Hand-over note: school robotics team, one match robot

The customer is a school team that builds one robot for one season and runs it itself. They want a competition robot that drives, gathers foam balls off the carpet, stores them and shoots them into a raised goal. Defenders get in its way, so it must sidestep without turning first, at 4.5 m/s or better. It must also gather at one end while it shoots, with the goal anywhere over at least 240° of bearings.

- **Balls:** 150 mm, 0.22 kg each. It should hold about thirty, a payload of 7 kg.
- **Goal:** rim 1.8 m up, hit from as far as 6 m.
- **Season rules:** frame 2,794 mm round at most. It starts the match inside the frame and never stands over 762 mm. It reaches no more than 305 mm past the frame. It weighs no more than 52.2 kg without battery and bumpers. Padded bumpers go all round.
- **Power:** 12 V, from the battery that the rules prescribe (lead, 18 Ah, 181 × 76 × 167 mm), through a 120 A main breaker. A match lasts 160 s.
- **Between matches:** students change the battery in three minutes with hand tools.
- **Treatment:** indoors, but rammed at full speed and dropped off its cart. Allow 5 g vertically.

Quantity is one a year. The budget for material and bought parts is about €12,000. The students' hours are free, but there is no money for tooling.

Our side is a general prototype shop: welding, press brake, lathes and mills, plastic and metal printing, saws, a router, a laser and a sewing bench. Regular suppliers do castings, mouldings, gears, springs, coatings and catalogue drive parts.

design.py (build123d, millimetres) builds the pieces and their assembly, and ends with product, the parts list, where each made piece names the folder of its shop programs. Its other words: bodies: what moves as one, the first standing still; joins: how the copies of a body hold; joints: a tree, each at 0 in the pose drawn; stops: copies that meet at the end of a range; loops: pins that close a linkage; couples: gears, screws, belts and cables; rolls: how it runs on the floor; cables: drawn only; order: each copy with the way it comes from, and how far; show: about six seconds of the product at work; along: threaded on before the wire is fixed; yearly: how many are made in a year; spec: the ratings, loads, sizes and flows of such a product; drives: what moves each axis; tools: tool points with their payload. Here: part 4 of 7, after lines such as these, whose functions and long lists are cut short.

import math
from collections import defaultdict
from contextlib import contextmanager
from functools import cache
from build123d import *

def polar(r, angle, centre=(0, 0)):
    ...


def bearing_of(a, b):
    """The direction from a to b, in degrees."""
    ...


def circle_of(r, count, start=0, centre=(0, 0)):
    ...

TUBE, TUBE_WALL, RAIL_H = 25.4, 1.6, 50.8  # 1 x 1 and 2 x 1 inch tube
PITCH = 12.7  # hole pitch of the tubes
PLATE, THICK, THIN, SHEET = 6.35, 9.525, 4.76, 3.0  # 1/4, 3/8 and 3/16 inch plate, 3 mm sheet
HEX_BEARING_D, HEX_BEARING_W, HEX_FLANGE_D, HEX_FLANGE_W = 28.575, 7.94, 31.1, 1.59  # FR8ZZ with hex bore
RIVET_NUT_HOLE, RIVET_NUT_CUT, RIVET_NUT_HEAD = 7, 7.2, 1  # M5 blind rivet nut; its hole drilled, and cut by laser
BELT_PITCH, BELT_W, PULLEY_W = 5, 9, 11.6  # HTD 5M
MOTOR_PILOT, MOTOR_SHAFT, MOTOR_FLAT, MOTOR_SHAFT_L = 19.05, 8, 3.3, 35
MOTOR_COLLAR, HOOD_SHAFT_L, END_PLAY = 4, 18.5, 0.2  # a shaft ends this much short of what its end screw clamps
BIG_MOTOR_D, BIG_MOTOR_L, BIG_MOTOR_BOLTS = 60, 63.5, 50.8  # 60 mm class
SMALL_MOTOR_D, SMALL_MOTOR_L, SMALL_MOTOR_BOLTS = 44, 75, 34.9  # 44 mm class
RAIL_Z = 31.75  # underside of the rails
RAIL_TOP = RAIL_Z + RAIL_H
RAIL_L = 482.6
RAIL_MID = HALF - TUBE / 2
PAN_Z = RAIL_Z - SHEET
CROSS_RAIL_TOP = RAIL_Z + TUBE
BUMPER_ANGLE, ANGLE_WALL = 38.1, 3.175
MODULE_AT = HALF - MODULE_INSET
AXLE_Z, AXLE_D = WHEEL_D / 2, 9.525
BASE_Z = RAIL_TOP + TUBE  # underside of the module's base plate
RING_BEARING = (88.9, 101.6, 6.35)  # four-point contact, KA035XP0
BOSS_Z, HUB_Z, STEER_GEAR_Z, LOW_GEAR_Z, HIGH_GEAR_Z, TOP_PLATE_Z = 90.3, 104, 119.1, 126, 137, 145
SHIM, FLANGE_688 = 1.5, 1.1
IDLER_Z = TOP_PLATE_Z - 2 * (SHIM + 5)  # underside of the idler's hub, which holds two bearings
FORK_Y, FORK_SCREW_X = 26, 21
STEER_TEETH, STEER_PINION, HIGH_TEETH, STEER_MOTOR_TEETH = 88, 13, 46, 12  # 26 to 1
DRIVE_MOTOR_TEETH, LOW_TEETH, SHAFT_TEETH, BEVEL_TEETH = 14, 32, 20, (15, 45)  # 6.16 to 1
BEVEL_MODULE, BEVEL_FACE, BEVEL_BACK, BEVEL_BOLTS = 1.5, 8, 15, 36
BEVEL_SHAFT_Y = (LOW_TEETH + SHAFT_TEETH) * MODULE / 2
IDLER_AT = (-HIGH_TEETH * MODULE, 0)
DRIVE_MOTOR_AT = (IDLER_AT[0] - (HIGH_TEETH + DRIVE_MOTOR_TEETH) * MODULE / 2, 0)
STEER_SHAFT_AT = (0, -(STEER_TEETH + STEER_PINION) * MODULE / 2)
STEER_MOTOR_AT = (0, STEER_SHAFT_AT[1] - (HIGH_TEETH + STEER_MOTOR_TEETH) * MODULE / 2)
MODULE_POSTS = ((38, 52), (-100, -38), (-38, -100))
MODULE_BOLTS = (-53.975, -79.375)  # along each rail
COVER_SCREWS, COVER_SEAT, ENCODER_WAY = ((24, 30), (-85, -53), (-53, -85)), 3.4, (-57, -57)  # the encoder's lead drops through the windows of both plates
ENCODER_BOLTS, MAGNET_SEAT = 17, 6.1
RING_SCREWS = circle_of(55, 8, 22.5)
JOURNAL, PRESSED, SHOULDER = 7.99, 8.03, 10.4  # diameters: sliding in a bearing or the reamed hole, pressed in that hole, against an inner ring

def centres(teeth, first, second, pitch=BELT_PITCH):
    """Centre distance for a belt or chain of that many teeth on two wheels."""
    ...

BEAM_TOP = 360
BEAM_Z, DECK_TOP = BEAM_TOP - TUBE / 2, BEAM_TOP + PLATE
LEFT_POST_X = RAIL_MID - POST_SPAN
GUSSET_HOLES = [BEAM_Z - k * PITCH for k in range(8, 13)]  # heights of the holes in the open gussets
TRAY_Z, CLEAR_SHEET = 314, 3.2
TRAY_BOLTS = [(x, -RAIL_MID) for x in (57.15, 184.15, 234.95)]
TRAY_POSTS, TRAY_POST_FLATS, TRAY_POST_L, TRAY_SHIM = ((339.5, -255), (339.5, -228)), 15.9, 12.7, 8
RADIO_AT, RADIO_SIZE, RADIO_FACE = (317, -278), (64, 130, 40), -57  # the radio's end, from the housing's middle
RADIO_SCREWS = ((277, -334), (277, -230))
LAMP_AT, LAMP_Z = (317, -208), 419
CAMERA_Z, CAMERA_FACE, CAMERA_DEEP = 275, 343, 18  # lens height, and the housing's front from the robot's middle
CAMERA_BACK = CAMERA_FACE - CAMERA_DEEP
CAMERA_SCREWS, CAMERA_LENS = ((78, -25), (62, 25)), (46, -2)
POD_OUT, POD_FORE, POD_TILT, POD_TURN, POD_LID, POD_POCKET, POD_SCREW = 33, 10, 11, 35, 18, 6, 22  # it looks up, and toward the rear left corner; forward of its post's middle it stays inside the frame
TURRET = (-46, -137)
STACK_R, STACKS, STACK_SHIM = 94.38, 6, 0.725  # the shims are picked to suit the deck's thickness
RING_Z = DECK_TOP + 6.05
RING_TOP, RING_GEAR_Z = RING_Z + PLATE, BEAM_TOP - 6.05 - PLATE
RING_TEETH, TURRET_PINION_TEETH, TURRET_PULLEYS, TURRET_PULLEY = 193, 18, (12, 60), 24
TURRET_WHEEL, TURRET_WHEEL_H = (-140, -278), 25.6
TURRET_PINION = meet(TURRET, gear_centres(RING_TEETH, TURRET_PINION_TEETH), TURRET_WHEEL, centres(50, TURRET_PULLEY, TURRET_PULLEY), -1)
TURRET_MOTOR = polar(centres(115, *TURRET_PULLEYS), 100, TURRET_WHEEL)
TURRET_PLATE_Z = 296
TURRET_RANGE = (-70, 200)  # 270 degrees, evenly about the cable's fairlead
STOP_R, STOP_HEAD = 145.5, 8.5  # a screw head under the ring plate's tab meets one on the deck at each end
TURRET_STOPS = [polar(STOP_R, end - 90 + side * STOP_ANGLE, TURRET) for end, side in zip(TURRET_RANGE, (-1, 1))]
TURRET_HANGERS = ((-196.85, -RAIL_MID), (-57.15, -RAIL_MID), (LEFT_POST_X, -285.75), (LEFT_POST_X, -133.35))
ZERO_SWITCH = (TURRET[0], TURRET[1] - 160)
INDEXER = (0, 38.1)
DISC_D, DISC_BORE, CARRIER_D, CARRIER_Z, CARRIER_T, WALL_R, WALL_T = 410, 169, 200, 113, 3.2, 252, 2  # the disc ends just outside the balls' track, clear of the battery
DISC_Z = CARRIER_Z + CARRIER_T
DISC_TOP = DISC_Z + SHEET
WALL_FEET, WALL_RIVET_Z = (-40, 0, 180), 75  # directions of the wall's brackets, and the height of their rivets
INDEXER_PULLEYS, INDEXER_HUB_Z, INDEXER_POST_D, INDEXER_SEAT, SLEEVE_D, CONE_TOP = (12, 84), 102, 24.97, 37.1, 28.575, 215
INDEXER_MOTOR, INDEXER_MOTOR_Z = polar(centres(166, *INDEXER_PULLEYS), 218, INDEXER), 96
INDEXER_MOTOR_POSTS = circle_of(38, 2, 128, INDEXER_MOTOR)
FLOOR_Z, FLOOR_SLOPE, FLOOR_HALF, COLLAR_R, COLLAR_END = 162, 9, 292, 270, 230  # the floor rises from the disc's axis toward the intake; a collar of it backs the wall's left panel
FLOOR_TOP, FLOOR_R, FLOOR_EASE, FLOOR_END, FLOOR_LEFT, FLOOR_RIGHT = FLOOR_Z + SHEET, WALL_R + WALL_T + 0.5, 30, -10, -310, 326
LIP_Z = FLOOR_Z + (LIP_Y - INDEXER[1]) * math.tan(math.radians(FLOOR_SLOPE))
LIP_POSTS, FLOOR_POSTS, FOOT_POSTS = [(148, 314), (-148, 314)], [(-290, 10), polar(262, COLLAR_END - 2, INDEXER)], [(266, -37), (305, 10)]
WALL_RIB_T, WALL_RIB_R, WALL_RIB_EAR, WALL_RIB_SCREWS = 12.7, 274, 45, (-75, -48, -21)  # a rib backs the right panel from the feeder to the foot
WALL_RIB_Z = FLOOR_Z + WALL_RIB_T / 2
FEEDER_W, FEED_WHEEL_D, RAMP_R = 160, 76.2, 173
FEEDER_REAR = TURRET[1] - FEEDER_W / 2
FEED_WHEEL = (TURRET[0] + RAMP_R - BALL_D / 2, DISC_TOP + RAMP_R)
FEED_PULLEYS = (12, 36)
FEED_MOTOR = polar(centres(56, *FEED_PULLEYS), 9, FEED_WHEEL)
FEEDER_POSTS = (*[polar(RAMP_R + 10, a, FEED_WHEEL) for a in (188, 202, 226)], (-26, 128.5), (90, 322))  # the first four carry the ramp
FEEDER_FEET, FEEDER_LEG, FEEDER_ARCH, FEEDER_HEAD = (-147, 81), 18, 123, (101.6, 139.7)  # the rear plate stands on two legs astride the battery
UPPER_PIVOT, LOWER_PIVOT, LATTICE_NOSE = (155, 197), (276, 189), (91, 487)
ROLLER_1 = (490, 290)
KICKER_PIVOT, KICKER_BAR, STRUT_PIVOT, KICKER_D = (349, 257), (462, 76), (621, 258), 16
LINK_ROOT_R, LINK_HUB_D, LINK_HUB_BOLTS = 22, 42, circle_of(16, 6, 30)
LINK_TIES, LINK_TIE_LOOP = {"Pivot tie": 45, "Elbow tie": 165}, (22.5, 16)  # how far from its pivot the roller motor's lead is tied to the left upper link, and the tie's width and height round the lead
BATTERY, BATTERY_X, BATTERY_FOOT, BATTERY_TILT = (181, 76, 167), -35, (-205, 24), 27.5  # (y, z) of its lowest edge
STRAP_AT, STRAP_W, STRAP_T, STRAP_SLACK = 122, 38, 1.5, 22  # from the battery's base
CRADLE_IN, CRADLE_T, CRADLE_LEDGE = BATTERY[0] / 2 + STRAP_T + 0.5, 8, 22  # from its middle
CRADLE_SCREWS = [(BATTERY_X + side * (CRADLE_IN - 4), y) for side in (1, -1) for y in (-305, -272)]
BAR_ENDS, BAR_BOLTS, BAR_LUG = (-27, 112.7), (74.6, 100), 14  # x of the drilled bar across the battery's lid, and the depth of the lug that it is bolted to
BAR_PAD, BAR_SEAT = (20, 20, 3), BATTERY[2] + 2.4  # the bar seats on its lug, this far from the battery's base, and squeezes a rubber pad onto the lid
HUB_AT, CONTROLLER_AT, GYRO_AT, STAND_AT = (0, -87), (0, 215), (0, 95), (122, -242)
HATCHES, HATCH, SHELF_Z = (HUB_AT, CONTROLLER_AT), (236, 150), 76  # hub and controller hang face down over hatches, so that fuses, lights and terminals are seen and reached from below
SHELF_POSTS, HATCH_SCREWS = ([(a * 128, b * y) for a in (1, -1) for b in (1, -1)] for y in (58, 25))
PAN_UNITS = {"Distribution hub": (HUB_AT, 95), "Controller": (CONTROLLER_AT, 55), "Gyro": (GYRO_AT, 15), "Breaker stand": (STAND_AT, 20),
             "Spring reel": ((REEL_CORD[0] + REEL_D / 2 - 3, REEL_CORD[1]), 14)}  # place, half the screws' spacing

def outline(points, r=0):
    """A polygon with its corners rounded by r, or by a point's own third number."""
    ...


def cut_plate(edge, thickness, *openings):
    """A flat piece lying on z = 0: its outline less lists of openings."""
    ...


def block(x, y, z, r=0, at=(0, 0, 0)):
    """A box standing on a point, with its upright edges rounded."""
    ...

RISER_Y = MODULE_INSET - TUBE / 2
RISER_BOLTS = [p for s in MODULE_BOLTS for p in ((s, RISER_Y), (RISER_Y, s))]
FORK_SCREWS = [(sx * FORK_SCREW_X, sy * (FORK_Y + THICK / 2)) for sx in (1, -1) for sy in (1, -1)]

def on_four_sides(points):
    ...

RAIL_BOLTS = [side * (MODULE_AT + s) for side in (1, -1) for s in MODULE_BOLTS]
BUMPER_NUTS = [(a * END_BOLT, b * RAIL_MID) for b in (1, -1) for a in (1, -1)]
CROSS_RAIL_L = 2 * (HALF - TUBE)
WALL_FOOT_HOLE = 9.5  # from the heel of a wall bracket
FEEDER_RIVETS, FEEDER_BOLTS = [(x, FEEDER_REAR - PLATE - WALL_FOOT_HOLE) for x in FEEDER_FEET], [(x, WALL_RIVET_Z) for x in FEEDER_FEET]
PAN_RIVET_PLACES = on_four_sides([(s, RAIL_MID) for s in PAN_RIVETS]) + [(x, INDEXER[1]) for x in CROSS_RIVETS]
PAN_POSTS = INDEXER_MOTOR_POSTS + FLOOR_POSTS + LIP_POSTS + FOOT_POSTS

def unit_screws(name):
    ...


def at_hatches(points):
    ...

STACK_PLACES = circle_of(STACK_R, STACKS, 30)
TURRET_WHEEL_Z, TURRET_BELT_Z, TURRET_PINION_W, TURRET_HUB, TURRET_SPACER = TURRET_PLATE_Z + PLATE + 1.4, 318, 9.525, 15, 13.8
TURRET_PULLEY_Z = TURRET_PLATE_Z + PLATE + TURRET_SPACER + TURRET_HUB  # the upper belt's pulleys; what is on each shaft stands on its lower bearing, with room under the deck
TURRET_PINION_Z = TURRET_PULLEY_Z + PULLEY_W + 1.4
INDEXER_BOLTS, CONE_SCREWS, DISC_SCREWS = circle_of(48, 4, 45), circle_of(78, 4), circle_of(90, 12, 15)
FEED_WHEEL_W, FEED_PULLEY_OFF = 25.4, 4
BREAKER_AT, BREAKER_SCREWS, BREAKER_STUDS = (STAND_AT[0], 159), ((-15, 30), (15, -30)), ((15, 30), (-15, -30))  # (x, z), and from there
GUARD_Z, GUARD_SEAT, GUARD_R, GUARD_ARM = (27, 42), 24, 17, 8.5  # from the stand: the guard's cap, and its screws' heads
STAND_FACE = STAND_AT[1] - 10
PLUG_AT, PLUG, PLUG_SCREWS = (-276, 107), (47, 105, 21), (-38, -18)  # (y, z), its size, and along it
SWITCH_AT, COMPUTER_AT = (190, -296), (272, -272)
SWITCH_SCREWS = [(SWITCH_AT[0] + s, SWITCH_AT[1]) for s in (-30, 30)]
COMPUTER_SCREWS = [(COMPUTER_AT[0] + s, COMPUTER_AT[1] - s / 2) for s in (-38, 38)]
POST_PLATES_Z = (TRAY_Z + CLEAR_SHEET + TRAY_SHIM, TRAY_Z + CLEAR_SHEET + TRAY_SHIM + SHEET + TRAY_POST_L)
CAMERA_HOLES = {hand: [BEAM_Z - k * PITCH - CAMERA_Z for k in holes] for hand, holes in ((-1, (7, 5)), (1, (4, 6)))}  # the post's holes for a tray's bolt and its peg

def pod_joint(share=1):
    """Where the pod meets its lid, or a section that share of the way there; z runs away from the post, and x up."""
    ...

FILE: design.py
@cache
def make_link_tie(station):  # x runs inward from the link's outer face, and y up from its axis
    band, strap, (wide, loop) = 4.8, 1.2, LINK_TIE_LOOP
    flare = math.radians(bearing_of(UPPER_PIVOT, KICKER_PIVOT) - bearing_of(UPPER_PIVOT, ROLLER_1))
    low, top = -LINK_ROOT_R, LINK_ROOT_R + round(station * math.tan(flare), 1)
    inside = outline([(0, low), (PLATE, low), (wide, top - loop), (wide, top), (0, top)])
    with BuildPart() as tie:
        add(cut_plate(Face(inside.outer_wire().offset_2d(strap)), band, [inside]))
        add(block(5, 7, 7, 1, (wide + 2.6, top - 4, -1.1)))
    return tie.part


# ======== Where each copy stands, what it moves with, and when it goes in ========

PIECES, PLACES, BODIES = {}, defaultdict(list), {"frame": []}
JOINS, JOINTS, STOPS, COUPLES, DRIVES, LOOPS, CABLES, ORDER = [], [], [], [], [], [], [], []
frames, steps = [Location()], [ORDER]
UP, DOWN, RIGHT, LEFT, FORE, AFT = (0, 0, 1), (0, 0, -1), (1, 0, 0), (-1, 0, 0), (0, 1, 0), (0, -1, 0)
ALUMINIUM = "aluminium 6061-T6"


def made(material, finish, *names, **more):
    PIECES.update({name: {"folder": name.lower().replace(" ", "_"), "material": material, "finish": finish, **more} for name in names})


def bought(name, sold_as, material=None, finish=None, grams=None, **more):
    PIECES[name] = {k: v for k, v in {"bought": sold_as, "material": material, "finish": finish, "grams": grams, **more}.items() if v is not None}


def tapped(d, start, end, male=False):
    return {"male": male, "d": d, "pitch": {3: 0.5, 4: 0.7, 5: 0.8, 6: 1, 8: 1.25}[d], "from": list(start), "to": list(end)}


def facing(point, axis=UP, turn=0):
    """A place at a point, with its z along the axis and turned about it."""
    return Location(Plane(point, x_dir=FORE if axis[0] else RIGHT, z_dir=axis)) * Rot(Z=turn)


def numbers(vector):
    return [round(v, 4) + 0 for v in vector]


def point_of(at):
    return numbers((frames[-1] * at).position)


def axis_of(at, sign=1):
    return numbers(Plane(frames[-1] * at).z_dir * sign)


@contextmanager
def within(at):
    frames.append(frames[-1] * at)
    yield
    frames.pop()


def step(copies, way, travel=150):
    """One step of assembly; way is a direction, a place along whose z the copies come, or a list of the moves that take them out."""
    if isinstance(way, list):
        steps[-1].append({"put": list(copies), "path": way})
    else:
        steps[-1].append({"put": list(copies), "from": axis_of(way if isinstance(way, Location) else facing((0, 0, 0), way)), "travel": travel})


def comes_by(*moves):
    """Gives the last step a way round what is there, as the moves that take its copies out."""
    step(steps[-1].pop()["put"], [numbers(move) for move in moves])


@contextmanager
def group(name, way, travel=400):
    """What is built on the bench and then goes in as one."""
    steps.append([])
    yield
    inner = steps.pop()
    steps[-1].append({"group": name, "steps": inner})
    step(["@" + name], way, travel)


def place(piece, at, body="frame"):
    PLACES[piece].append(frames[-1] * at)
    name = f"{piece}-{len(PLACES[piece])}"
    BODIES.setdefault(body, []).append(name)
    return name


def fit(piece, at, way=None, body="frame", travel=150):
    """Places one copy and puts it in, along its own z unless a way is given."""
    name = place(piece, at, body)
    step([name], way or at, travel)
    return name


def fit_all(piece, places, way=None, body="frame", travel=150):
    names = [place(piece, at, body) for at in places]
    step(names, way or places[0], travel)
    return names


def join(how, first, *others):
    JOINS.extend([first, other, how] for other in others)


def hinge(name, on, at, swing=None, **more):
    JOINTS.append({"name": name, "type": "hinge", "on": on, "moves": name, "at": point_of(at), "axis": axis_of(at), **({"range": list(swing)} if swing else {}), **more})


def couple(follows, drive, ratio, follower, driver, **more):
    COUPLES.append({"follows": follows, "drive": drive, **({"ratio": ratio} if ratio else {}), "between": [follower, driver], **more})


def drive(joint, motor, rated, peak, speed, **more):
    DRIVES.append({"joint": joint, "by": list(motor), "rated": rated, "peak": peak, "speed": speed, "brake": False, **more})


def in_mesh(teeth, at, mate_teeth, mate_at, mate_turn):
    """How a gear is turned to mesh with its mate."""
    toward = bearing_of(mate_at, at)
    return toward + 180 + 180 / teeth - (mate_turn - toward) * mate_teeth / teeth


def screws(kind, d, length, places, body="frame", travel=60):
    """Those in tapped holes are set with a dry pre-coated nylon patch; no liquid thread lock is used, as it cracks polycarbonate and ABS."""
    name = f"{kind} screw M{d}x{length}"
    bought(name, f"{'ISO4762' if kind == 'Cap' else 'ISO7380'} M{d}x{length}", finish="blackened steel" if kind == "Cap" else "zinc steel")
    return fit_all(name, places, body=body, travel=travel)


def nuts(d, places, body="frame"):
    bought(f"Lock nut M{d}", f"ISO10511 M{d}")
    return fit_all(f"Lock nut M{d}", places, body=body, travel=25)


WASHERS = {"Washer M4": (4.3, 9, 0.8), "Washer M5": (5.3, 10, 1), "Washer M6": (6.4, 12, 1.6), "End washer": (5.3, 15, 1.2), "Gear washer": (5.3, 22, 1.2), "Link washer": (5.3, 38, 1.2), "Pivot washer": (6.4, 32, 2),
           "Thick washer": (4.3, 12, 2), "Bearing shim": (8.1, SHOULDER, SHIM), "Stack shim": (5.1, 6.9, STACK_SHIM), "Stack spacer": (5.1, 8, 1), "Shaft shim": (14.8, 18.5, 1.4), "Ring magnet": (1, 6, 5), "Strut spacer": (6.4, 12, 5)}
for size in (4, 5, 6):
    bought(f"Washer M{size}", f"ISO7089 M{size}")
for name in ("End washer", "Gear washer", "Pivot washer", "Thick washer", "Bearing shim", "Stack shim", "Stack spacer", "Shaft shim"):
    bought(name, "plain washer {} x {} x {}".format(*WASHERS[name]), "stainless steel", "stainless steel")


def washed(kind, d, length, places, body="frame", washer=None):
    """Screws with a washer under each head."""
    washer = washer or f"Washer M{d}"
    fit_all(washer, places, None, body, 20)
    screws(kind, d, length, [at * Pos(Z=WASHERS[washer][2]) for at in places], body, length + 10)


def bolts(kind, d, length, places, grip, body="frame"):
    heads = screws(kind, d, length, places, body, length + 10)
    nuts(d, [at * Pos(Z=-grip) * Rot(X=180) for at in places], body)
    return heads


def rivets(grip, places, *sheets):
    """Blind rivets, whose ends are upset behind the sheets that they hold together."""
    name = f"Rivet grip {grip:.1f}"
    bought(name, "blind rivet 4.8 x 10, dome, aluminium, grip 4 to 6" if grip < 6 else "blind rivet 4.8 x 12, dome, aluminium, grip 6 to 8", "aluminium AlMg3.5", "aluminium", 0.9, set=True)
    for rivet in fit_all(name, places, travel=30):
        join("stake", rivet, *sheets)


BEARINGS = {"688": (8, 16, 5), "F688": (8, 16, 5), "698": (8, 19, 6), "R6": (AXLE_D, 22.225, 7.14), "KA035": RING_BEARING, "6805": (25, 37, 7)}
for size, sold_as, grams in (("688", "BEARING 688", 4), ("F688", "flanged ball bearing F688ZZ, 8 x 16 x 5", 4.4), ("698", "BEARING 698", 7), ("6805", "BEARING 6805", 22),
                             ("R6", "ball bearing R6ZZ, 9.525 x 22.225 x 7.14", 11), ("KA035", "thin section bearing 88.9 x 101.6 x 6.35, four-point", 72)):
    for part in ("outer", "inner"):
        bought(f"Bearing {size} {part}", sold_as, "bearing steel", "ground steel", grams / 2)


def ball_bearing(size, at, way, outer_body, inner_body):
    pair = [place(f"Bearing {size} outer", at, outer_body), place(f"Bearing {size} inner", at, inner_body)]
    step(pair, way)
    return pair


for size, d, bolt_circle, case_g, rotor_g in (("Big", 60, BIG_MOTOR_BOLTS, 400, 140), ("Small", 44, SMALL_MOTOR_BOLTS, 260, 80)):
    sold_as = f"brushless motor {d} mm with controller and encoder, 12 V, {'6000 rpm, 7.1' if d == 60 else '7500 rpm, 4.1'} N m stall"
    bought(f"{size} motor", sold_as, "aluminium", "black paint", case_g, threads=[tapped(5, (x, 0, 0), (x, 0, -8)) for x in (bolt_circle / 2, -bolt_circle / 2)])
    for rotor, shaft in [(size, MOTOR_SHAFT_L)] + [("Short", HOOD_SHAFT_L)] * (size == "Small"):
        bought(f"{rotor} rotor", sold_as, "steel", "steel", rotor_g, threads=[tapped(4, (0, 0, shaft - END_PLAY), (0, 0, shaft - 11))])
MOTOR_SHAFTS = {}  # each rotor's place, and how far its shaft is filled


def motor(size, name, at, on, wall, shaft_turn=0, rotor=None, washer=None):
    """A motor on its face, screwed through a wall of that thickness; its rotor is a body of its own."""
    MOTOR_SHAFTS[name] = at * Rot(Z=shaft_turn), MOTOR_COLLAR
    pair = [place(f"{size} motor", at, on), place(f"{rotor or size} rotor", at * Rot(Z=shaft_turn), name)]
    step(pair, at * Rot(X=180), 100)
    r = (BIG_MOTOR_BOLTS if size == "Big" else SMALL_MOTOR_BOLTS) / 2
    heads = [at * Pos(x, 0, wall) for x in (r, -r)]
    if washer:
        washed("Button", 5, 14, heads, on, washer)
    else:
        screws("Button", 5, 16 if wall > 8.5 else 12 if wall > 4.5 else 10, heads, on)
    hinge(name, on, at)
    return pair


def on_motor(rotor, z, width):
    """The place of a wheel on a motor's shaft, z from its face; a stock spacer sets it there."""
    at, filled = MOTOR_SHAFTS[rotor]
    if gap := round(2 * (z - filled)) / 2:
        name = f"Motor spacer {gap:g}"
        WASHERS[name] = (8.1, 10, gap)
        bought(name, f"aluminium round spacer 8.1 x 10 x {gap:g}", "aluminium", "aluminium")
        fit(name, at * Pos(Z=filled), None, rotor, 40)
    MOTOR_SHAFTS[rotor] = at, filled + gap + width
    return at * Pos(Z=filled + gap)


def motor_end(rotor, shaft=MOTOR_SHAFT_L):
    """The screw that clamps what sits on a motor's shaft against its collar."""
    washed("Button", 4, 8, [on_motor(rotor, shaft, 0)], rotor)


def stock_gear(name, teeth, width, bore, material="steel", finish="blackened steel"):
    sold = {"motor": "8 mm bore with flat", "hex": "1/2 inch hex bore"}[bore]
    bought(name, f"spur gear {teeth} teeth, module 1.25, {width} wide, {sold}", material, finish)
    GEARS[name] = (teeth, width, bore)


GEARS = {}


def from_the_frame_out(joints):
    carrier = {joint["moves"]: joint["on"] for joint in joints}
    depth = lambda body: 0 if body == "frame" else 1 + depth(carrier[body])
    return sorted(joints, key=lambda joint: depth(joint["moves"]))


# ---- Swerve modules
made(ALUMINIUM, "aluminium", "Rail", "Module riser", "Module base plate", "Module spacer", "Steering hub", "Fork", "Axle spacer", "Bearing spacer", "Boss spacer", "Shaft gear spacer", "Cluster spacer")
made("aluminium 5052-H32", "aluminium", "Bearing retainer")
made(ALUMINIUM, "black anodised aluminium", "Module top plate")
made("PETG", "black plastic", "Hub ring")
made("PA12", "black plastic", "Module cover")
made("aluminium 7075-T6", "aluminium", "Steering gear")
made("stainless steel 303", "stainless steel", "Centre post", "Idler pin")
stock_gear("Pinion 12", 12, 9, "motor")
stock_gear("Pinion 14", DRIVE_MOTOR_TEETH, 9, "motor")
stock_gear("Shaft gear", SHAFT_TEETH, 7, "motor")
bought("Idler gear", "spur gear 46 teeth, module 1.25, with a hub for two 688 bearings", "aluminium 7075", "dark grey anodised aluminium")
bought("Drive cluster", "double spur gear 46 and 32 teeth, module 1.25, bored for two 688 bearings", "steel", "blackened steel")
bought("Steering cluster", "double spur gear 46 and 13 teeth, module 1.25, on 8 mm journals, hardened", "steel", "blackened steel")
bought("Bevel shaft", "bevel pinion 15 teeth, module 1.5, on an 8 mm shaft", "steel", "blackened steel", threads=[tapped(4, (0, 0, LOW_GEAR_Z + 7 - END_PLAY - AXLE_Z), (0, 0, LOW_GEAR_Z - 4 - AXLE_Z))])
bought("Bevel gear", "bevel gear 45 teeth, module 1.5", "steel", "blackened steel")
bought("Wheel hub", "billet wheel 101.6 x 38 with tread", "aluminium", "aluminium", threads=[tapped(5, (*p, BEVEL_BACK), (*p, 0)) for p in circle_of(BEVEL_BOLTS / 2, 6)])
bought("Wheel tread", "billet wheel 101.6 x 38 with tread", "rubber", "black rubber")
bought("Axle bolt", "shoulder bolt 9.525 x 71, M8", "steel", "blackened steel", threads=[tapped(8, (0, 0, 0.2 - 2 * (FORK_Y + THICK)), (0, 0, -10.8 - 2 * (FORK_Y + THICK)), True)])
bought("Encoder magnet", "diametric magnet 6 x 6", "neodymium", "nickel", 1.3)
bought("Steering encoder", "absolute magnetic encoder, CAN, 12 V 0.06 A", "ABS", "black plastic", 12)
CORNERS = {"front right": 0, "front left": 90, "rear left": 180, "rear right": 270}
TYRES = []


def lay_module(corner, turn):
    steer, wheel, bevel, cluster, idler, middle = (f"{corner} {part}" for part in ("steer", "wheel", "bevel shaft", "cluster", "idler", "steering cluster"))
    ahead = -90 - turn  # the fork's turn in the module that points its wheel along y
    shaft_at = polar(BEVEL_SHAFT_Y, ahead + 90)
    shaft_turn = ahead + 90
    cluster_turn = in_mesh(LOW_TEETH, (0, 0), SHAFT_TEETH, shaft_at, shaft_turn)
    idler_turn = in_mesh(HIGH_TEETH, IDLER_AT, HIGH_TEETH, (0, 0), cluster_turn)
    drive_turn = in_mesh(DRIVE_MOTOR_TEETH, DRIVE_MOTOR_AT, HIGH_TEETH, IDLER_AT, idler_turn)
    middle_turn = in_mesh(STEER_PINION, STEER_SHAFT_AT, STEER_TEETH, (0, 0), ahead)
    steer_turn = in_mesh(STEER_MOTOR_TEETH, STEER_MOTOR_AT, HIGH_TEETH, STEER_SHAFT_AT, middle_turn)
    fit("Module base plate", Pos(Z=BASE_Z))
    inner = ball_bearing("KA035", Pos(Z=BASE_Z), DOWN, "frame", steer)[1]  # its outer ring is pushed in by hand, and the retainer holds it
    fit("Bearing retainer", Pos(Z=BASE_Z - SHEET), DOWN)
    screws("Button", 4, 12, [facing((*p, BASE_Z - SHEET), DOWN) for p in RING_SCREWS])
    fit_all("Module spacer", [Pos(*p, BASE_Z + THICK) for p in MODULE_POSTS])
    washed("Button", 5, 12, [facing((*p, BASE_Z), DOWN) for p in MODULE_POSTS])
    low_ring = ball_bearing("F688", Pos(*STEER_SHAFT_AT, BASE_Z + THICK + FLANGE_688 - 5), UP, "frame", middle)[1]  # it is backed from below when the cluster is pressed in
    with within(Rot(Z=ahead)):
        hub = fit("Steering hub", Pos(Z=HUB_Z), DOWN, steer)
        post = fit("Centre post", Pos(Z=STEER_GEAR_Z), UP, steer)
        join("press", hub, inner, post)
        join("press", hub, ball_bearing("698", Pos(0, BEVEL_SHAFT_Y, BOSS_Z), DOWN, steer, bevel)[0])
        fit("Boss spacer", Pos(0, BEVEL_SHAFT_Y, BOSS_Z + 6), UP, bevel)
        join("press", hub, ball_bearing("698", Pos(0, BEVEL_SHAFT_Y, STEER_GEAR_Z - 6), UP, steer, bevel)[0])
        fit("Hub ring", Pos(Z=BASE_Z + RING_BEARING[2]), UP, steer)
        steering_gear = fit("Steering gear", Pos(Z=STEER_GEAR_Z), UP, steer)
        shaft = fit("Bevel shaft", Pos(0, BEVEL_SHAFT_Y, AXLE_Z) * Rot(Z=90), DOWN, bevel)
        axle = facing((0, 0, AXLE_Z), FORE, -90 / BEVEL_TEETH[1])  # a tooth stands at the top
        with group(f"{corner} wheel and fork", DOWN):
            wheel_parts = [place("Wheel hub", axle, wheel), place("Wheel tread", axle, wheel)]
            step(wheel_parts, UP)
            wheel_rings = [ball_bearing("R6", axle * Pos(Z=BEVEL_BACK - 7.14), FORE, wheel, steer)]
            fit("Bearing spacer", axle * Pos(Z=7.14 - BEVEL_BACK), AFT, steer)
            wheel_rings.append(ball_bearing("R6", axle * Pos(Z=-BEVEL_BACK), AFT, wheel, steer))
            join("press", wheel_parts[0], *[pair[0] for pair in wheel_rings])
            crown = fit("Bevel gear", axle * Pos(Z=BEVEL_SHAFT_Y), FORE, wheel)
            screws("Button", 5, 16, [axle * Pos(*p, BEVEL_BACK + 4) for p in circle_of(BEVEL_BOLTS / 2, 6)], wheel)
            for way, side in ((FORE, 1), (AFT, -1)):
                fit("Axle spacer", facing((0, side * BEVEL_BACK, AXLE_Z), way), way, steer)
                fit("Fork", facing((0, FORK_Y + THICK if side > 0 else -FORK_Y, AXLE_Z), AFT), way, steer)
            fit("Axle bolt", axle * Pos(Z=FORK_Y + THICK), FORE, steer)
            nuts(8, [facing((0, -FORK_Y - THICK, AXLE_Z), AFT)], steer)
        screws("Button", 5, 30, [Pos(*p, STEER_GEAR_Z + PLATE) for p in FORK_SCREWS], steer)
        fit("Shaft gear spacer", Pos(0, BEVEL_SHAFT_Y, STEER_GEAR_Z), UP, bevel)
        shaft_gear = fit("Shaft gear", Pos(0, BEVEL_SHAFT_Y, LOW_GEAR_Z) * Rot(Z=90), UP, bevel)
        washed("Button", 4, 8, [Pos(0, BEVEL_SHAFT_Y, LOW_GEAR_Z + 7)], bevel)
        hinge(steer, "frame", Pos(Z=BASE_Z))
        hinge(wheel, steer, axle)
        hinge(bevel, steer, Pos(0, BEVEL_SHAFT_Y, HUB_Z))
    with group(f"{corner} drive cluster", UP, 60):
        double = fit("Drive cluster", Pos(Z=LOW_GEAR_Z) * Rot(Z=cluster_turn), UP, cluster)
        join("press", double, ball_bearing("688", Pos(Z=LOW_GEAR_Z), DOWN, cluster, steer)[0])
        fit("Cluster spacer", Pos(Z=LOW_GEAR_Z + 5), UP, steer)
        join("press", double, ball_bearing("688", Pos(Z=HIGH_GEAR_Z + PLATE - 5), UP, cluster, steer)[0])
    fit("Bearing shim", Pos(Z=HIGH_GEAR_Z + PLATE), UP, steer)
    join("glue", post, fit("Encoder magnet", Pos(Z=TOP_PLATE_Z - 2), UP, steer))
    drive_rotor, steer_rotor = f"{corner} drive rotor", f"{corner} steer rotor"
    drive_motor = motor("Big", drive_rotor, Pos(*DRIVE_MOTOR_AT, BASE_Z) * Rot(Z=90), "frame", THICK, drive_turn - 90)
    steer_motor = motor("Small", steer_rotor, Pos(*STEER_MOTOR_AT, BASE_Z), "frame", THICK, steer_turn)
    drive_pinion, steer_pinion = (fit(piece, on_motor(rotor, MOTOR_SHAFT_L - 9, 9), UP, rotor) for piece, rotor in (("Pinion 14", drive_rotor), ("Pinion 12", steer_rotor)))
    motor_end(drive_rotor)
    motor_end(steer_rotor)
    with group(f"{corner} steering cluster", UP, 60), within(Pos(*STEER_SHAFT_AT)):
        steer_double = fit("Steering cluster", Pos(Z=BASE_Z + THICK + FLANGE_688) * Rot(Z=middle_turn), UP, middle)
        join("press", steer_double, low_ring, ball_bearing("F688", flip(Pos(Z=TOP_PLATE_Z - FLANGE_688 + 5)), UP, "frame", middle)[1])
    with group(f"{corner} top plate", UP):
        fit("Module top plate", Pos(Z=TOP_PLATE_Z))
        with group(f"{corner} idler", DOWN, 60), within(Pos(*IDLER_AT, IDLER_Z)):
            idler_gear = fit("Idler gear", Rot(Z=idler_turn), UP, idler)
            for z, way in ((0, DOWN), (5 + SHIM, UP)):
                join("press", idler_gear, ball_bearing("688", Pos(Z=z), way, idler, "frame")[0])
                fit("Bearing shim", Pos(Z=z + 5))
            fit("Idler pin", Pos(Z=TOP_PLATE_Z - IDLER_Z), DOWN)
        washed("Button", 5, 12, [Pos(*IDLER_AT, TOP_PLATE_Z + THIN)])
    washed("Button", 5, 12, [Pos(*p, TOP_PLATE_Z + THIN) for p in MODULE_POSTS])
    fit("Steering encoder", Pos(Z=TOP_PLATE_Z + THIN) * Rot(Z=45))
    screws("Button", 3, 8, [Pos(*p, TOP_PLATE_Z + THIN + 3) for p in circle_of(ENCODER_BOLTS, 2, 45)])
    hinge(cluster, steer, Pos(Z=LOW_GEAR_Z))
    hinge(idler, "frame", Pos(*IDLER_AT, HIGH_GEAR_Z))
    hinge(middle, "frame", Pos(*STEER_SHAFT_AT, HIGH_GEAR_Z))
    couple(bevel, wheel, BEVEL_TEETH[1] / BEVEL_TEETH[0], shaft, crown)
    couple(cluster, bevel, -SHAFT_TEETH / LOW_TEETH, double, shaft_gear)
    couple(idler, cluster, -1, idler_gear, double)  # idler and motor also turn with the steering, by -1 and 46/14; a couple has one drive
    couple(drive_rotor, idler, -HIGH_TEETH / DRIVE_MOTOR_TEETH, drive_pinion, idler_gear)
    couple(middle, steer, -STEER_TEETH / STEER_PINION, steer_double, steering_gear)
    couple(steer_rotor, middle, -HIGH_TEETH / STEER_MOTOR_TEETH, steer_pinion, steer_double)
    drive(wheel, drive_motor, 4.5, 9, 5800, **{"with": steer})
    drive(steer, steer_motor, 14, 28, 1700)
    TYRES.append([wheel, wheel_parts[1]])


def lay_modules():
    for corner, turn in CORNERS.items():
        with within(Rot(Z=turn) * Pos(MODULE_AT, MODULE_AT)):
            start = MODULE_BOLTS[1] - PITCH
            fit_all("Module riser", [Pos(start, RISER_Y, RAIL_TOP + TUBE / 2), Pos(RISER_Y, start, RAIL_TOP + TUBE / 2) * Rot(Z=90)])
            with group(f"{corner} module", UP):
                lay_module(corner, turn)
            bolts("Cap", 5, 100, [under_pan(p) for p in RISER_BOLTS], BASE_Z + THICK - PAN_Z)  # from below, so that they can be drawn under the deck's posts
            fit("Module cover", Pos())
            screws("Button", 3, 8, [Pos(*p, TOP_PLATE_Z + THIN + COVER_SEAT) for p in COVER_SCREWS])


# ---- Shafts, belts and bearings that recur
SIDES = (1, -1)
bought("Link washer", "nylon washer 5.3 x 38 x 1.2", "PA6", "white plastic")
bought("Strut spacer", "aluminium round spacer 6.4 x 12 x 5", "aluminium", "aluminium")
bought("Ring magnet", "ring magnet 6 x 1 x 5", "neodymium", "nickel")
for part in ("Flanged outer ring", "Hex inner ring"):
    bought(part, "flanged ball bearing FR8ZZ, 1/2 inch hex bore, 28.575 x 7.94", "bearing steel", "steel", 10)
bought("Motor pulley 12", "timing pulley HTD 5M, 12 teeth, 9 mm belt, 8 mm bore with flat", "aluminium", "dark grey anodised aluminium")
bought("Motor pulley 16", "timing pulley HTD 5M, 16 teeth, 9 mm belt, 8 mm bore with flat", "aluminium", "dark grey anodised aluminium")
BELTS, SOFT_WHEELS, TIES = {}, {}, {}


def side_at(x, p=(0, 0), side=1, turn=0):
    """A place at x and (y, z), its z pointing to that side, turned about +x."""
    return facing((x, *p), RIGHT if side > 0 else LEFT, side * turn)


def plate_at(inner, side, thickness=PLATE):
    """The place of an upright plate whose inner face lies that far to one side."""
    return side_at(inner if side > 0 else -inner - thickness)


def outward(side):
    return RIGHT if side > 0 else LEFT


def flip(at):
    return at * Rot(X=180)


def hex_bearing(plate, at, on, shaft):
    """A flanged bearing, pressed into the plate along the place's z."""
    pair = [place("Flanged outer ring", at, on), place("Hex inner ring", at, shaft)]
    step(pair, flip(at), 40)
    join("press", plate, pair[0])
    return pair


def side_bearing(plate, outer, side, p, on, shaft, turn=0):
    return hex_bearing(plate, side_at(side * outer, p, -side, turn), on, shaft)


def end_screw(at, body, *washers):
    """A shaft's end screw. Its nylon patch locks it, and what it clamps sits on the hexagon and can't turn under it."""
    for washer in washers or ["End washer"]:
        fit(washer, at, None, body, 20)
        at *= Pos(Z=WASHERS[washer][2])
    screws("Button", 5, 12, [at], body, 20)


def tapping_screws(d, length, places, body="frame"):
    bought(f"Tapping screw {d}x{length}", f"TAPPING {d}x{length}", finish="blackened steel")
    return fit_all(f"Tapping screw {d}x{length}", places, body=body, travel=length + 5)


def wound(piece, at, body, how="wound"):
    name = place(piece, at, body)
    steps[-1].append({"put": [name], "in_place": how})
    return name


def belt(plane, first, second, on):
    """An endless belt, laid round two pulleys while they are loose; the plane is where they begin. First drives second, each given as (joint, copy, centre, teeth)."""
    apart = math.dist(first[2], second[2])
    teeth = min(range(30, 200), key=lambda n: abs(centres(n, first[3], second[3]) - apart) if n > first[3] + second[3] else 1e3)
    name = f"Belt {teeth} on {first[3]} and {second[3]}"
    BELTS[name] = (teeth, first[3], second[3])
    bought(name, f"timing belt HTD 5M, 9 wide, endless, {teeth} teeth", "rubber", "black rubber", flexible=True)
    copy = wound(name, plane * Pos(*first[2], (PULLEY_W - BELT_W) / 2) * Rot(Z=bearing_of(first[2], second[2])), on)
    couple(second[0], first[0], None, second[1], first[1], belt=copy)


def belt_drive(plane, way, first, second, on):
    """Two pulleys, each given as (joint, piece, place, teeth), slide onto their shafts together with the belt."""
    with group(f"belt to {second[0]}", way, 100):
        belt(plane, *[(joint, fit(piece, at, way, joint), tuple((plane.inverse() * at).position)[:2], teeth) for joint, piece, at, teeth in (first, second)], on)


def soft_wheel(name, d, width, spokes, finish, grams):
    SOFT_WHEELS[name] = (d, width, spokes)
    bought(name, f"urethane wheel {d} x {width}, 1/2 inch hex bore", "urethane", finish, grams)


# ---- Frame and what lies on the pan
made(ALUMINIUM, "aluminium", "Cross rail", "Bumper bracket", "Seam bracket", "Shelf post", "Wall bracket", "Floor post", "Lip post", "Foot post", "Indexer post", "Indexer sleeve", "Indexer middle sleeve", "Indexer top sleeve", "Indexer motor plate", "Indexer motor post",
     "Indexer carrier", "Indexer disc", "Rail sleeve", "Beam sleeve")
made("aluminium 5052-H32", "aluminium", "Belly pan", "Shelf")
made(ALUMINIUM, "black anodised aluminium", "Battery bar")
bought("Battery pad", "self-adhesive rubber pad {} x {} x {}".format(*BAR_PAD), "rubber", "black rubber", 1.4)
made("PC", "clear", "Hatch cover")
made("ABS", "white plastic", "Hopper floor")
made("PETG", "#9a9ca0 plastic", "Wall foot")
made("PETG", "black plastic", "Left battery cradle", "Right battery cradle", "Breaker stand", "Breaker guard", "Indexer pulley", "Indexer cone")
made("ABS", "#17307a plastic", "Indexer wall", "Wall rib")
for name, sold_as, finish, grams in (("Distribution hub", "power distribution hub, 12 V, 24 fused channels of up to 40 A, CAN", "dark grey plastic", 520), ("Controller", "robot controller, 12 V 45 W, CAN and Ethernet", "grey plastic", 330),
                                     ("Gyro", "inertial sensor, CAN, 12 V 0.05 A", "black plastic", 30)):
    bought(name, sold_as, "ABS", finish, grams, threads=[tapped(5, (s * PAN_UNITS[name][1], 0, 0), (s * PAN_UNITS[name][1], 0, 10)) for s in SIDES])
for name in ("Rivet nut", "Pan rivet nut"):
    bought(name, "blind rivet nut M5, flat head, sheet 0.5-3, steel", "zinc steel", "zinc steel", 2, set=True, threads=[tapped(5, (0, 0, -4.6), (0, 0, -10))])
bought("Wire saddle", "self-adhesive wire saddle 60 x 21, with latch", "PA6", "black plastic")
bought("Battery plug", "battery connector SB120, 2 poles, 120 A continuous and 250 A in bursts, keyed, mated pair", "PC", "black plastic", 150)  # its two halves are drawn as one
bought("Battery", "sealed lead-acid battery 12 V 18 Ah", "ABS", "black plastic", 5800)
bought("Battery strap", "hook-and-loop strap 38 wide", "fabric", "black fabric", 20, flexible=True)
bought("Guard band", "rubber band 7 wide", "rubber", "#2f8a5c rubber", flexible=True)
for part, finish, grams in (("Main breaker", "black plastic", 106), ("Breaker button", "#c0281e plastic", 1), ("Breaker lever", "#e6d232 plastic", 3)):
    bought(part, "thermal circuit breaker and isolator, 120 A, with trip button and reset lever", "bakelite", finish, grams)


SADDLES = [("Cross rail-1", CROSS_RAIL_TOP, [(x, INDEXER[1], 0) for x in (56, -56)]),
           ("Belly pan-1", RAIL_Z, [(175, 135, 0), (-175, 165, 0), (-165, -8, 90), (-232, -59, 132), (190, -50, 0), (212, -204, 0)])]  # x, y and turn; they keep the leads 20 under the indexer's belt

def under_pan(p):
    return facing((*p, PAN_Z), DOWN)


FRONT_RAIL, REAR_RAIL, SIDE_RAIL = "Rail-1", "Rail-3", {-1: "Rail-2", 1: "Rail-4"}


def lay_frame():
    pan = fit("Belly pan", Pos(Z=PAN_Z))
    rails = fit_all("Rail", [Rot(Z=turn) * Pos(-RAIL_L / 2, RAIL_MID, RAIL_Z + RAIL_H / 2) for turn in CORNERS.values()])
    cross_rail = fit("Cross rail", Pos(-CROSS_RAIL_L / 2, INDEXER[1], RAIL_Z + TUBE / 2))
    for k, rail in enumerate([*rails, cross_rail]):
        rivets(SHEET + TUBE_WALL, [under_pan(p) for p in PAN_RIVET_PLACES[4 * k:4 * k + 4]], pan, rail)
    for x, y in BUMPER_NUTS:
        join("stake", fit("Rivet nut", Pos(x, y, RAIL_TOP), travel=30), FRONT_RAIL if y > 0 else REAR_RAIL)
    for nut in fit_all("Pan rivet nut", [under_pan(p) for p in at_hatches(HATCH_SCREWS)], travel=30):
        join("stake", nut, pan)
    fit_all("Rail sleeve", [Pos(*p, RAIL_Z + TUBE_WALL) for p in on_four_sides([(s, RAIL_MID) for s in RAIL_BOLTS])])
    fit("Beam sleeve", Pos(*INDEXER, RAIL_Z + TUBE_WALL))
    for under, z, places in SADDLES:
        join("glue", under, *fit_all("Wire saddle", [Pos(x, y, z) * Rot(Z=turn) for x, y, turn in places]))


def lay_electrics():
    for name in ("Distribution hub", "Controller"):
        at, half = PAN_UNITS[name]
        with group(name.lower(), UP), within(Pos(*at, SHELF_Z)):
            fit("Shelf", Pos())
            fit(name, flip(Pos()))
            screws("Button", 5, 10, [Pos(s * half, 0, SHEET) for s in SIDES])
            fit_all("Shelf post", [Pos(*p, RAIL_Z - SHELF_Z) for p in SHELF_POSTS], DOWN)
            screws("Button", 5, 12, [Pos(*p, SHEET) for p in SHELF_POSTS])
    screws("Button", 5, 12, [under_pan(p) for p in at_hatches(SHELF_POSTS)])
    fit("Gyro", Pos(*GYRO_AT, RAIL_Z))
    screws("Button", 5, 10, [under_pan(p) for p in unit_screws("Gyro")])
    cover_z = PAN_Z - RIVET_NUT_HEAD - CLEAR_SHEET
    fit_all("Hatch cover", [Pos(*p, cover_z) for p in HATCHES], DOWN, travel=20)
    washed("Button", 5, 16, [facing((*p, cover_z), DOWN) for p in at_hatches(HATCH_SCREWS)])


BATTERY_AT = Pos(BATTERY_X, *BATTERY_FOOT) * Rot(X=90 - BATTERY_TILT)
ON_LID = BATTERY_AT * Pos(-BATTERY_X, BATTERY[1] - TUBE / 2, BAR_SEAT)  # under the drilled bar, at x = 0


def lay_battery_bay():
    fit("Left battery cradle", Pos(X=BATTERY_X))
    with group("cradle and plug", UP):
        fit("Right battery cradle", Pos(X=BATTERY_X))
        screws("Cap", 5, 30, [flip(ON_LID * Pos(x, 0, -BAR_LUG)) for x in BAR_BOLTS], travel=40)
        plug = side_at(BATTERY_X + CRADLE_IN + CRADLE_T, PLUG_AT)
        fit("Battery plug", plug)
        tapping_screws(3.5, 25, [plug * Pos(0, s, PLUG[2] - 4) for s in PLUG_SCREWS])
    tapping_screws(4.8, 16, [under_pan(p) for p in CRADLE_SCREWS])


def lay_breaker():
    with group("main breaker", [[0, 0, 60], [0, -40, 0], [0, 0, 250]]):
        fit("Breaker stand", facing((0, STAND_FACE + 20, 0), AFT))
        with within(facing((BREAKER_AT[0], STAND_FACE, BREAKER_AT[1]), AFT)):
            step([place(part, Pos()) for part in ("Main breaker", "Breaker button", "Breaker lever")], UP)
            guard = fit("Breaker guard", Pos())
            tapping_screws(4.2, 38, [Pos(*p, GUARD_SEAT) for p in BREAKER_SCREWS])
            join("tie", wound("Guard band", Pos(Z=GUARD_Z[0] + 1), "frame", "tied"), guard)  # stretched over it
    tapping_screws(4.8, 16, [under_pan(p) for p in unit_screws("Breaker stand")])


def lay_battery():
    """To change it: slide off the rear bumper, unplug, undo the bar's two nuts, and draw it out by its strap."""
    battery = fit("Battery", BATTERY_AT, travel=250)
    join("tie", wound("Battery strap", BATTERY_AT * Pos(Z=STRAP_AT), "frame", "tied"), battery)  # closed by hook and loop
    with group("battery bar", ON_LID, 60):
        bar = fit("Battery bar", ON_LID * Pos(X=BAR_ENDS[0]))
        join("glue", bar, fit("Battery pad", flip(ON_LID * Pos(X=BAR_ENDS[0] + BAR_PAD[0] / 2)), travel=20))
    nuts(5, [ON_LID * Pos(x, 0, PLATE) for x in BAR_BOLTS])


def lay_indexer():
    with group("indexer motor", UP):
        fit("Indexer motor plate", Pos(Z=INDEXER_MOTOR_Z))
        pair = motor("Big", "indexer rotor", Pos(*INDEXER_MOTOR, INDEXER_MOTOR_Z) * Rot(Z=128), "frame", THIN)
        pulley_at = on_motor("indexer rotor", INDEXER_HUB_Z - INDEXER_MOTOR_Z, PULLEY_W)
        fit_all("Indexer motor post", [Pos(*p, RAIL_Z) for p in INDEXER_MOTOR_POSTS], DOWN)
        screws("Button", 5, 16, [Pos(*p, INDEXER_MOTOR_Z + THIN) for p in INDEXER_MOTOR_POSTS])
    for name, places in (("Floor post", FLOOR_POSTS), ("Lip post", LIP_POSTS), ("Foot post", FOOT_POSTS)):
        fit_all(name, [Pos(*p, RAIL_Z) for p in places])
    screws("Button", 5, 12, [under_pan(p) for p in PAN_POSTS])
    centre = Pos(*INDEXER)
    fit("Indexer post", centre * Pos(Z=CROSS_RAIL_TOP))
    screws("Button", 5, 40, [under_pan(INDEXER)])
    fit("Indexer sleeve", centre * Pos(Z=CROSS_RAIL_TOP), travel=300)
    with group("indexer hub", UP):
        large, small = fit("Indexer pulley", centre * Pos(Z=INDEXER_HUB_Z), UP, "indexer"), fit("Motor pulley 12", pulley_at, UP, "indexer rotor")
        belt(Pos(Z=INDEXER_HUB_Z), ("indexer", large, INDEXER, INDEXER_PULLEYS[1]), ("indexer rotor", small, INDEXER_MOTOR, INDEXER_PULLEYS[0]), "frame")
        with within(centre):
            join("glue", large, ball_bearing("6805", Pos(Z=INDEXER_HUB_Z), DOWN, "indexer", "frame")[0])
            fit("Indexer carrier", Pos(Z=CARRIER_Z), UP, "indexer")
            bolts("Button", 4, 20, [Pos(*p, DISC_Z) for p in INDEXER_BOLTS], DISC_Z - INDEXER_HUB_Z, "indexer")
            cone = fit("Indexer cone", Pos(Z=DISC_Z), UP, "indexer")
            screws("Button", 3, 6, [Pos(*p, DISC_TOP) for p in CONE_SCREWS], "indexer")
            fit("Indexer middle sleeve", Pos(Z=INDEXER_HUB_Z + 7))
            join("glue", cone, ball_bearing("6805", Pos(Z=CONE_TOP - 7), UP, "indexer", "frame")[0])
    motor_end("indexer rotor")
    with within(centre):
        fit("Indexer top sleeve", Pos(Z=CONE_TOP))
        hinge("indexer", "frame", Pos(Z=DISC_Z))
        feet = [Rot(Z=a) * Pos(WALL_R + WALL_T, 0, RAIL_Z if a % 180 else CROSS_RAIL_TOP) for a in WALL_FEET]
        brackets = fit_all("Wall bracket", feet)
        for bracket, at, a in zip(brackets, feet, WALL_FEET):
            under, thick = ("Belly pan-1", SHEET) if a % 180 else ("Cross rail-1", TUBE_WALL)
            rivets(ANGLE_WALL + thick, [at * Pos(WALL_FOOT_HOLE, 0, ANGLE_WALL)], bracket, under)
        wall = fit("Indexer wall", Pos(), travel=300)
        for bracket, a in zip(brackets, WALL_FEET):
            rivets(ANGLE_WALL + WALL_T, [Rot(Z=a) * facing((WALL_R, 0, WALL_RIVET_Z), LEFT)], wall, bracket)  # the head lies on the plastic
        fit_all("Indexer disc", [Pos(Z=DISC_Z) * Rot(Z=turn) for turn in (0, 180)], UP, "indexer", 300)
        screws("Button", 3, 6, [Pos(*p, DISC_TOP) for p in DISC_SCREWS], "indexer")
    drive("indexer", pair, 5, 10, 600)  # its controller holds it to 100 rpm, at which no ball climbs the wall
    fit("Wall foot", Pos(Z=FLOOR_Z))
    fit("Hopper floor", Pos(), travel=250)
    screws("Button", 5, 12, [Pos(*p, FLOOR_TOP) for p in FLOOR_POSTS] + [Pos(*p, LIP_Z + SHEET) for p in LIP_POSTS])
    screws("Button", 5, 16, [Pos(*FOOT_POSTS[1], FLOOR_TOP)])


made(ALUMINIUM, "aluminium", "Rear feeder plate", "Front feeder plate", "Feeder post", "Feeder shaft")
made("PA12", "white plastic", "Feeder ramp")
made("PETG", "black plastic", "Feeder spacer", "Feeder pulley")
soft_wheel("Feed wheel", FEED_WHEEL_D, FEED_WHEEL_W, 6, "#4c7a2e rubber", 65)


def lay_feeder():
    end = PLATE + HEX_FLANGE_W + FEED_PULLEY_OFF + PULLEY_W
    with group("feeder", UP), within(facing((0, FEEDER_REAR, 0), AFT)):  # z runs aft from the rear plate's inner face
        rear = fit("Rear feeder plate", Pos())
        pair = motor("Small", "feeder rotor", Pos(*FEED_MOTOR) * Rot(Z=99), "frame", PLATE)
        hex_bearing(rear, flip(Pos(*FEED_WHEEL, PLATE)), "frame", "feeder")
        fit_all("Feeder post", [Pos(*p, -FEEDER_W) for p in FEEDER_POSTS], DOWN)
        fit("Feeder ramp", Pos(Z=0.2 - FEEDER_W), DOWN, travel=200)
        fit("Feeder shaft", Pos(*FEED_WHEEL, -FEEDER_W - PLATE - HEX_FLANGE_W), DOWN, "feeder", 250)
        for piece, z in (("Feeder spacer", FEED_WHEEL_W - FEEDER_W / 2), ("Feed wheel", -FEEDER_W / 2), ("Feed wheel", -FEEDER_W / 2 - FEED_WHEEL_W), ("Feeder spacer", -FEEDER_W)):
            fit(piece, Pos(*FEED_WHEEL, z), DOWN, "feeder", 200)
        front = fit("Front feeder plate", Pos(Z=-FEEDER_W - PLATE), DOWN)
        hex_bearing(front, Pos(*FEED_WHEEL, -FEEDER_W - PLATE), "frame", "feeder")
        screws("Button", 5, 16, [Pos(*p, PLATE) for p in FEEDER_POSTS])
        screws("Button", 5, 16, [flip(Pos(*p, -FEEDER_W - PLATE)) for p in FEEDER_POSTS])
        belt_drive(Pos(Z=end - PULLEY_W), UP, ("feeder", "Feeder pulley", flip(Pos(*FEED_WHEEL, end)), FEED_PULLEYS[1]),
                   ("feeder rotor", "Motor pulley 12", on_motor("feeder rotor", end - PULLEY_W, PULLEY_W), FEED_PULLEYS[0]), "frame")
        motor_end("feeder rotor")
        end_screw(Pos(*FEED_WHEEL, end), "feeder")
        end_screw(flip(Pos(*FEED_WHEEL, -FEEDER_W - PLATE - HEX_FLANGE_W)), "feeder")
        hinge("feeder", "frame", Pos(*FEED_WHEEL, -FEEDER_W / 2))
        feet = fit_all("Wall bracket", [Pos(x, RAIL_Z, PLATE) * Rot(X=-90) * Rot(Z=-90) for x in FEEDER_FEET], UP)
        bolts("Cap", 5, 16, [Pos(*p, PLATE + ANGLE_WALL) for p in FEEDER_BOLTS], ANGLE_WALL + PLATE)
    for foot, p in zip(feet, FEEDER_RIVETS):
        rivets(ANGLE_WALL + SHEET, [under_pan(p)], "Belly pan-1", foot)
    drive("feeder", pair, 1.7, 3.3, 15000)
    fit("Wall rib", Pos(Z=FLOOR_Z), [[20, -20, 0], [0, 0, 60], [150, 0, 0]])
    washed("Button", 4, 16, [facing((WALL_RIB_EAR, FEEDER_REAR - PLATE - 8, WALL_RIB_Z), AFT)])
    washed("Button", 5, 25, [Pos(*FOOT_POSTS[0], FLOOR_Z + WALL_RIB_T)])
    for a in WALL_RIB_SCREWS:
        tapping_screws(3.5, 13, [Pos(*INDEXER) * Rot(Z=a) * facing((WALL_R, 0, WALL_RIB_Z), LEFT)])
        comes_by([*polar(-20, a), 0], [*polar(130, 60 if a < -60 else 100), 0], [0, 0, 250])


# ---- Deck, turret ring and the electrics on them
made(ALUMINIUM, "aluminium", "Rear post", "Rear beam", "Stub beam", "Side beam", "Cross beam", "Front beam", "Front post", "Long gusset", "Short gusset", "Post strap", "Open gusset", "Outer left gusset",
     "Inner left gusset", "Deck", "Deck strap", "Ring plate", "Ring gear", "Turret drive plate", "Turret shaft")
made(ALUMINIUM, "black anodised aluminium", "Turret hanger", "Tray shim", "Deck shim")
made("aluminium 5052-H32", "dark grey anodised aluminium", "Post plate")
made("PETG", "black plastic", "Turret wheel", "Turret pulley", "Turret spacer", "Hex spacer 4", "Radio housing", "Left camera pod", "Left camera lid")
made(ALUMINIUM, "blue anodised aluminium", "Tray spacer")
made("PETG", "#9a9ca0 plastic", "Rear camera tray", "Rear camera lid", "Side camera tray", "Side camera lid")
made("PC", "clear", "Electronics tray")
made("brass C360", "brass", "Tray post")
stock_gear("Turret pinion", TURRET_PINION_TEETH, TURRET_PINION_W, "hex")
bought("Large roller", "BEARING 625")
bought("Small roller", "BEARING 685")
bought("Zero switch", "magnetic limit switch, 5 V", "ABS", "black plastic", 4)
bought("Network switch", "Ethernet switch, 5 ports, 12 V 3 W", "ABS", "white plastic", 80, threads=[tapped(3, (s * 30, 0, 18), (s * 30, 0, 10)) for s in SIDES])
bought("Vision computer", "single-board computer with 12 V input, 15 W", "FR4", "green plastic", 75, threads=[tapped(3, (x - COMPUTER_AT[0], y - COMPUTER_AT[1], 0), (x - COMPUTER_AT[0], y - COMPUTER_AT[1], 5)) for x, y in COMPUTER_SCREWS])
bought("Radio", "robot radio, 6 GHz, 12 V 10 W", "aluminium", "black paint", 150)
bought("Camera", "USB camera module, global shutter, 5 V 1 W", "FR4", "black plastic", 15)
for part, finish, grams in (("Lamp base", "black plastic", 35), ("Lamp lens", "#f07818 plastic", 12), ("Lamp nut", "black plastic", 3)):
    bought(part, "signal lamp 22 mm, LED, 12 V, amber", "PC", finish, grams)


def upright(origin, along, normal):
    return Location(Plane(origin, x_dir=along, z_dir=normal))


def gusset(piece, holes, at, out, post, beam):
    """A solid gusset and its rivets; at is on the tubes' face, and out says whether its z points away from them."""
    plate = fit(piece, at if out else at * Pos(Z=-SHEET), at if out else flip(at), travel=30)
    for x, y in holes:
        rivets(SHEET + TUBE_WALL, [at * Pos(x * PITCH, y * PITCH, SHEET) if out else flip(at * Pos(x * PITCH, y * PITCH, -SHEET))], plate, beam if x else post)


TURRET_SHAFTS = {"turret pinion": Pos(*TURRET_PINION) * Rot(Z=in_mesh(TURRET_PINION_TEETH, TURRET_PINION, RING_TEETH, TURRET, 0)), "turret wheel": Pos(*TURRET_WHEEL)}


def lay_turret_ring():
    with within(Pos(*TURRET)):
        gear = fit("Ring gear", Pos(Z=RING_GEAR_Z), UP, "turret")
        z = RING_GEAR_Z + PLATE
        for piece, high in (("Stack spacer", 1), ("Large roller", 5), ("Stack shim", STACK_SHIM), ("Small roller", 5), ("Stack shim", STACK_SHIM), ("Deck", 0), ("Large roller", 5), ("Stack spacer", 1)):
            if high:
                fit_all(piece, [Pos(*p, z) for p in STACK_PLACES], UP, "turret", 30)
            else:
                with within(Pos(-TURRET[0], -TURRET[1])), group("deck plate", UP):
                    deck = fit(piece, Pos(Z=BEAM_TOP))
                    for shaft, at in TURRET_SHAFTS.items():
                        hex_bearing(deck, at * Pos(Z=BEAM_TOP), "frame", shaft)
                        fit("Turret shaft", at * Pos(Z=TURRET_PLATE_Z - HEX_FLANGE_W), DOWN, shaft)
                        end_screw(at * Pos(Z=DECK_TOP), shaft)
                fit("Zero switch", Pos(0, ZERO_SWITCH[1] - TURRET[1], DECK_TOP))
                screws("Button", 3, 8, [Pos(s * 9, ZERO_SWITCH[1] - TURRET[1], DECK_TOP + 3) for s in SIDES])
            z += high
        with group("ring plate", UP):
            ring_plate = fit("Ring plate", Pos(Z=RING_Z), UP, "turret")
            lug, = bolts("Cap", 5, 16, [flip(Pos(0, -STOP_R, RING_Z))], PLATE, "turret")
        screws("Cap", 5, 30, [Pos(*p, RING_TOP) for p in STACK_PLACES], "turret")
        join("glue", ring_plate, fit("Ring magnet", Pos(0, ZERO_SWITCH[1] - TURRET[1], RING_Z), UP, "turret"))
        hinge("turret", "frame", Pos(Z=BEAM_TOP), TURRET_RANGE)
    heads = bolts("Cap", 5, 16, [Pos(*p, DECK_TOP) for p in TURRET_STOPS], PLATE)
    STOPS.extend({"joint": "turret", "at": end, "between": [lug, head]} for end, head in zip(TURRET_RANGE, heads))
    return deck, gear


def lay_turret_drive(gear):
    (shaft, at), (wheel, wheel_at) = TURRET_SHAFTS.items()
    fit("Hex spacer 4", at * Pos(Z=TURRET_PINION_Z + TURRET_PINION_W), DOWN, shaft)
    pinion = fit("Turret pinion", at * Pos(Z=TURRET_PINION_Z), DOWN, shaft)
    fit("Shaft shim", at * Pos(Z=TURRET_PULLEY_Z + PULLEY_W), DOWN, shaft)
    belt_drive(Pos(Z=TURRET_PULLEY_Z), DOWN, (shaft, "Turret pulley", flip(at * Pos(Z=TURRET_PULLEY_Z + PULLEY_W)), TURRET_PULLEY), (wheel, "Turret pulley", wheel_at * Pos(Z=TURRET_PULLEY_Z), TURRET_PULLEY), "frame")
    fit("Turret spacer", at * Pos(Z=TURRET_PLATE_Z + PLATE), DOWN, shaft)
    with group("turret drive", DOWN):
        plate = fit("Turret drive plate", Pos(Z=TURRET_PLATE_Z))
        for body, axis in TURRET_SHAFTS.items():
            hex_bearing(plate, axis * Pos(Z=TURRET_PLATE_Z), "frame", body)
        pair = motor("Small", "turret rotor", Pos(*TURRET_MOTOR, TURRET_PLATE_Z) * Rot(Z=16), "frame", PLATE)
        fit("Shaft shim", wheel_at * Pos(Z=TURRET_PLATE_Z + PLATE), UP, wheel)
        belt_drive(Pos(Z=TURRET_BELT_Z), UP, (wheel, "Turret wheel", wheel_at * Pos(Z=TURRET_WHEEL_Z), TURRET_PULLEYS[1]),
                   ("turret rotor", "Motor pulley 12", on_motor("turret rotor", TURRET_BELT_Z - TURRET_PLATE_Z, PULLEY_W), TURRET_PULLEYS[0]), "frame")
        motor_end("turret rotor")
        fit_all("Turret hanger", [Pos(*p, TURRET_PLATE_Z + PLATE) for p in TURRET_HANGERS])
    bolts("Cap", 5, 80, [Pos(*p, DECK_TOP) for p in TURRET_HANGERS], DECK_TOP - TURRET_PLATE_Z)
    for body, axis in TURRET_SHAFTS.items():
        end_screw(flip(axis * Pos(Z=TURRET_PLATE_Z - HEX_FLANGE_W)), body)
        hinge(body, "frame", axis * Pos(Z=TURRET_BELT_Z))
    couple(shaft, "turret", -RING_TEETH / TURRET_PINION_TEETH, pinion, gear)
    drive("turret", pair, 25, 50, 830)


def lay_camera(name, hand, at):
    with within(at):
        tray, outside = fit(f"{name} camera tray", Pos(), [axis_of(facing((0, 0, 0), RIGHT), 4 * hand), axis_of(Pos(), 80)]), TUBE + SHEET * (hand > 0)
        bolts("Button" if hand > 0 else "Cap", 5, 40, [facing((-hand * outside, CAMERA_HOLES[hand][0], RAIL_MID - CAMERA_BACK), (-hand, 0, 0))], outside + 3)
        join("glue", tray, fit("Camera", Pos(hand * CAMERA_LENS[0], CAMERA_LENS[1], 2), travel=30))  # double-sided tape
        fit(f"{name} camera lid", Pos(Z=CAMERA_DEEP), travel=30)
        tapping_screws(3.5, 13, [Pos(hand * x, y, CAMERA_DEEP + 2) for x, y in CAMERA_SCREWS])


def lay_camera_pod():
    with within(upright((LEFT_POST_X - TUBE / 2, -RAIL_MID, GUSSET_HOLES[3]), UP, LEFT)):
        pod = fit("Left camera pod", Pos())
        tapping_screws(4.2, 38, [flip(Pos(s * PITCH, 0, -TUBE)) for s in SIDES])  # through the post
        with within(pod_joint()):
            join("glue", pod, fit("Camera", Pos(Z=-POD_POCKET)))  # double-sided tape
            fit("Left camera lid", Pos(), travel=30)
            tapping_screws(3.5, 13, [Pos(s * POD_SCREW, 0, 3) for s in SIDES])


def lay_deck_electrics(deck):
    fit_all("Tray spacer", [Pos(*p, TRAY_Z + CLEAR_SHEET) for p in TRAY_BOLTS], DOWN)
    screws("Cap", 5, 40, [Pos(*TRAY_BOLTS[0], DECK_TOP)])
    screws("Cap", 5, 45, [Pos(*p, DECK_TOP + THIN) for p in TRAY_BOLTS[1:]])
    low, high = POST_PLATES_Z
    for spacer, z, plate_z in (("Deck shim", high + SHEET, high), ("Tray post", low + SHEET, low)):
        fit_all(spacer, [Pos(*p, z) * Rot(Z=30) for p in TRAY_POSTS], DOWN)
        fit("Post plate", Pos(Z=plate_z), DOWN)
    fit_all("Tray shim", [Pos(*p, low - TRAY_SHIM) for p in TRAY_POSTS], DOWN)
    with group("tray", DOWN):
        fit("Electronics tray", Pos(Z=TRAY_Z))
        fit("Network switch", Pos(*SWITCH_AT, TRAY_Z - 18), DOWN)
        screws("Button", 3, 8, [Pos(*p, TRAY_Z + CLEAR_SHEET) for p in SWITCH_SCREWS])
        fit("Vision computer", Pos(*COMPUTER_AT, TRAY_Z + CLEAR_SHEET))
        screws("Button", 3, 8, [facing((*p, TRAY_Z), DOWN) for p in COMPUTER_SCREWS])
    washed("Button", 5, 12, [facing((*p, TRAY_Z), DOWN) for p in TRAY_BOLTS])
    screws("Cap", 4, 50, [facing((*p, TRAY_Z), DOWN) for p in TRAY_POSTS])
    join("glue", deck, fit("Radio", Pos(RADIO_AT[0], RADIO_AT[1] + RADIO_FACE + 46, DECK_TOP)))  # double-sided tape
    with group("radio housing", UP):
        fit("Radio housing", Pos(*RADIO_AT, DECK_TOP))
        step([place(part, Pos(*LAMP_AT, LAMP_Z)) for part in ("Lamp base", "Lamp lens")], UP)
        fit("Lamp nut", Pos(*LAMP_AT, LAMP_Z - 10), DOWN)
    screws("Cap", 4, 10, [Pos(*p, DECK_TOP + 5) for p in RADIO_SCREWS])
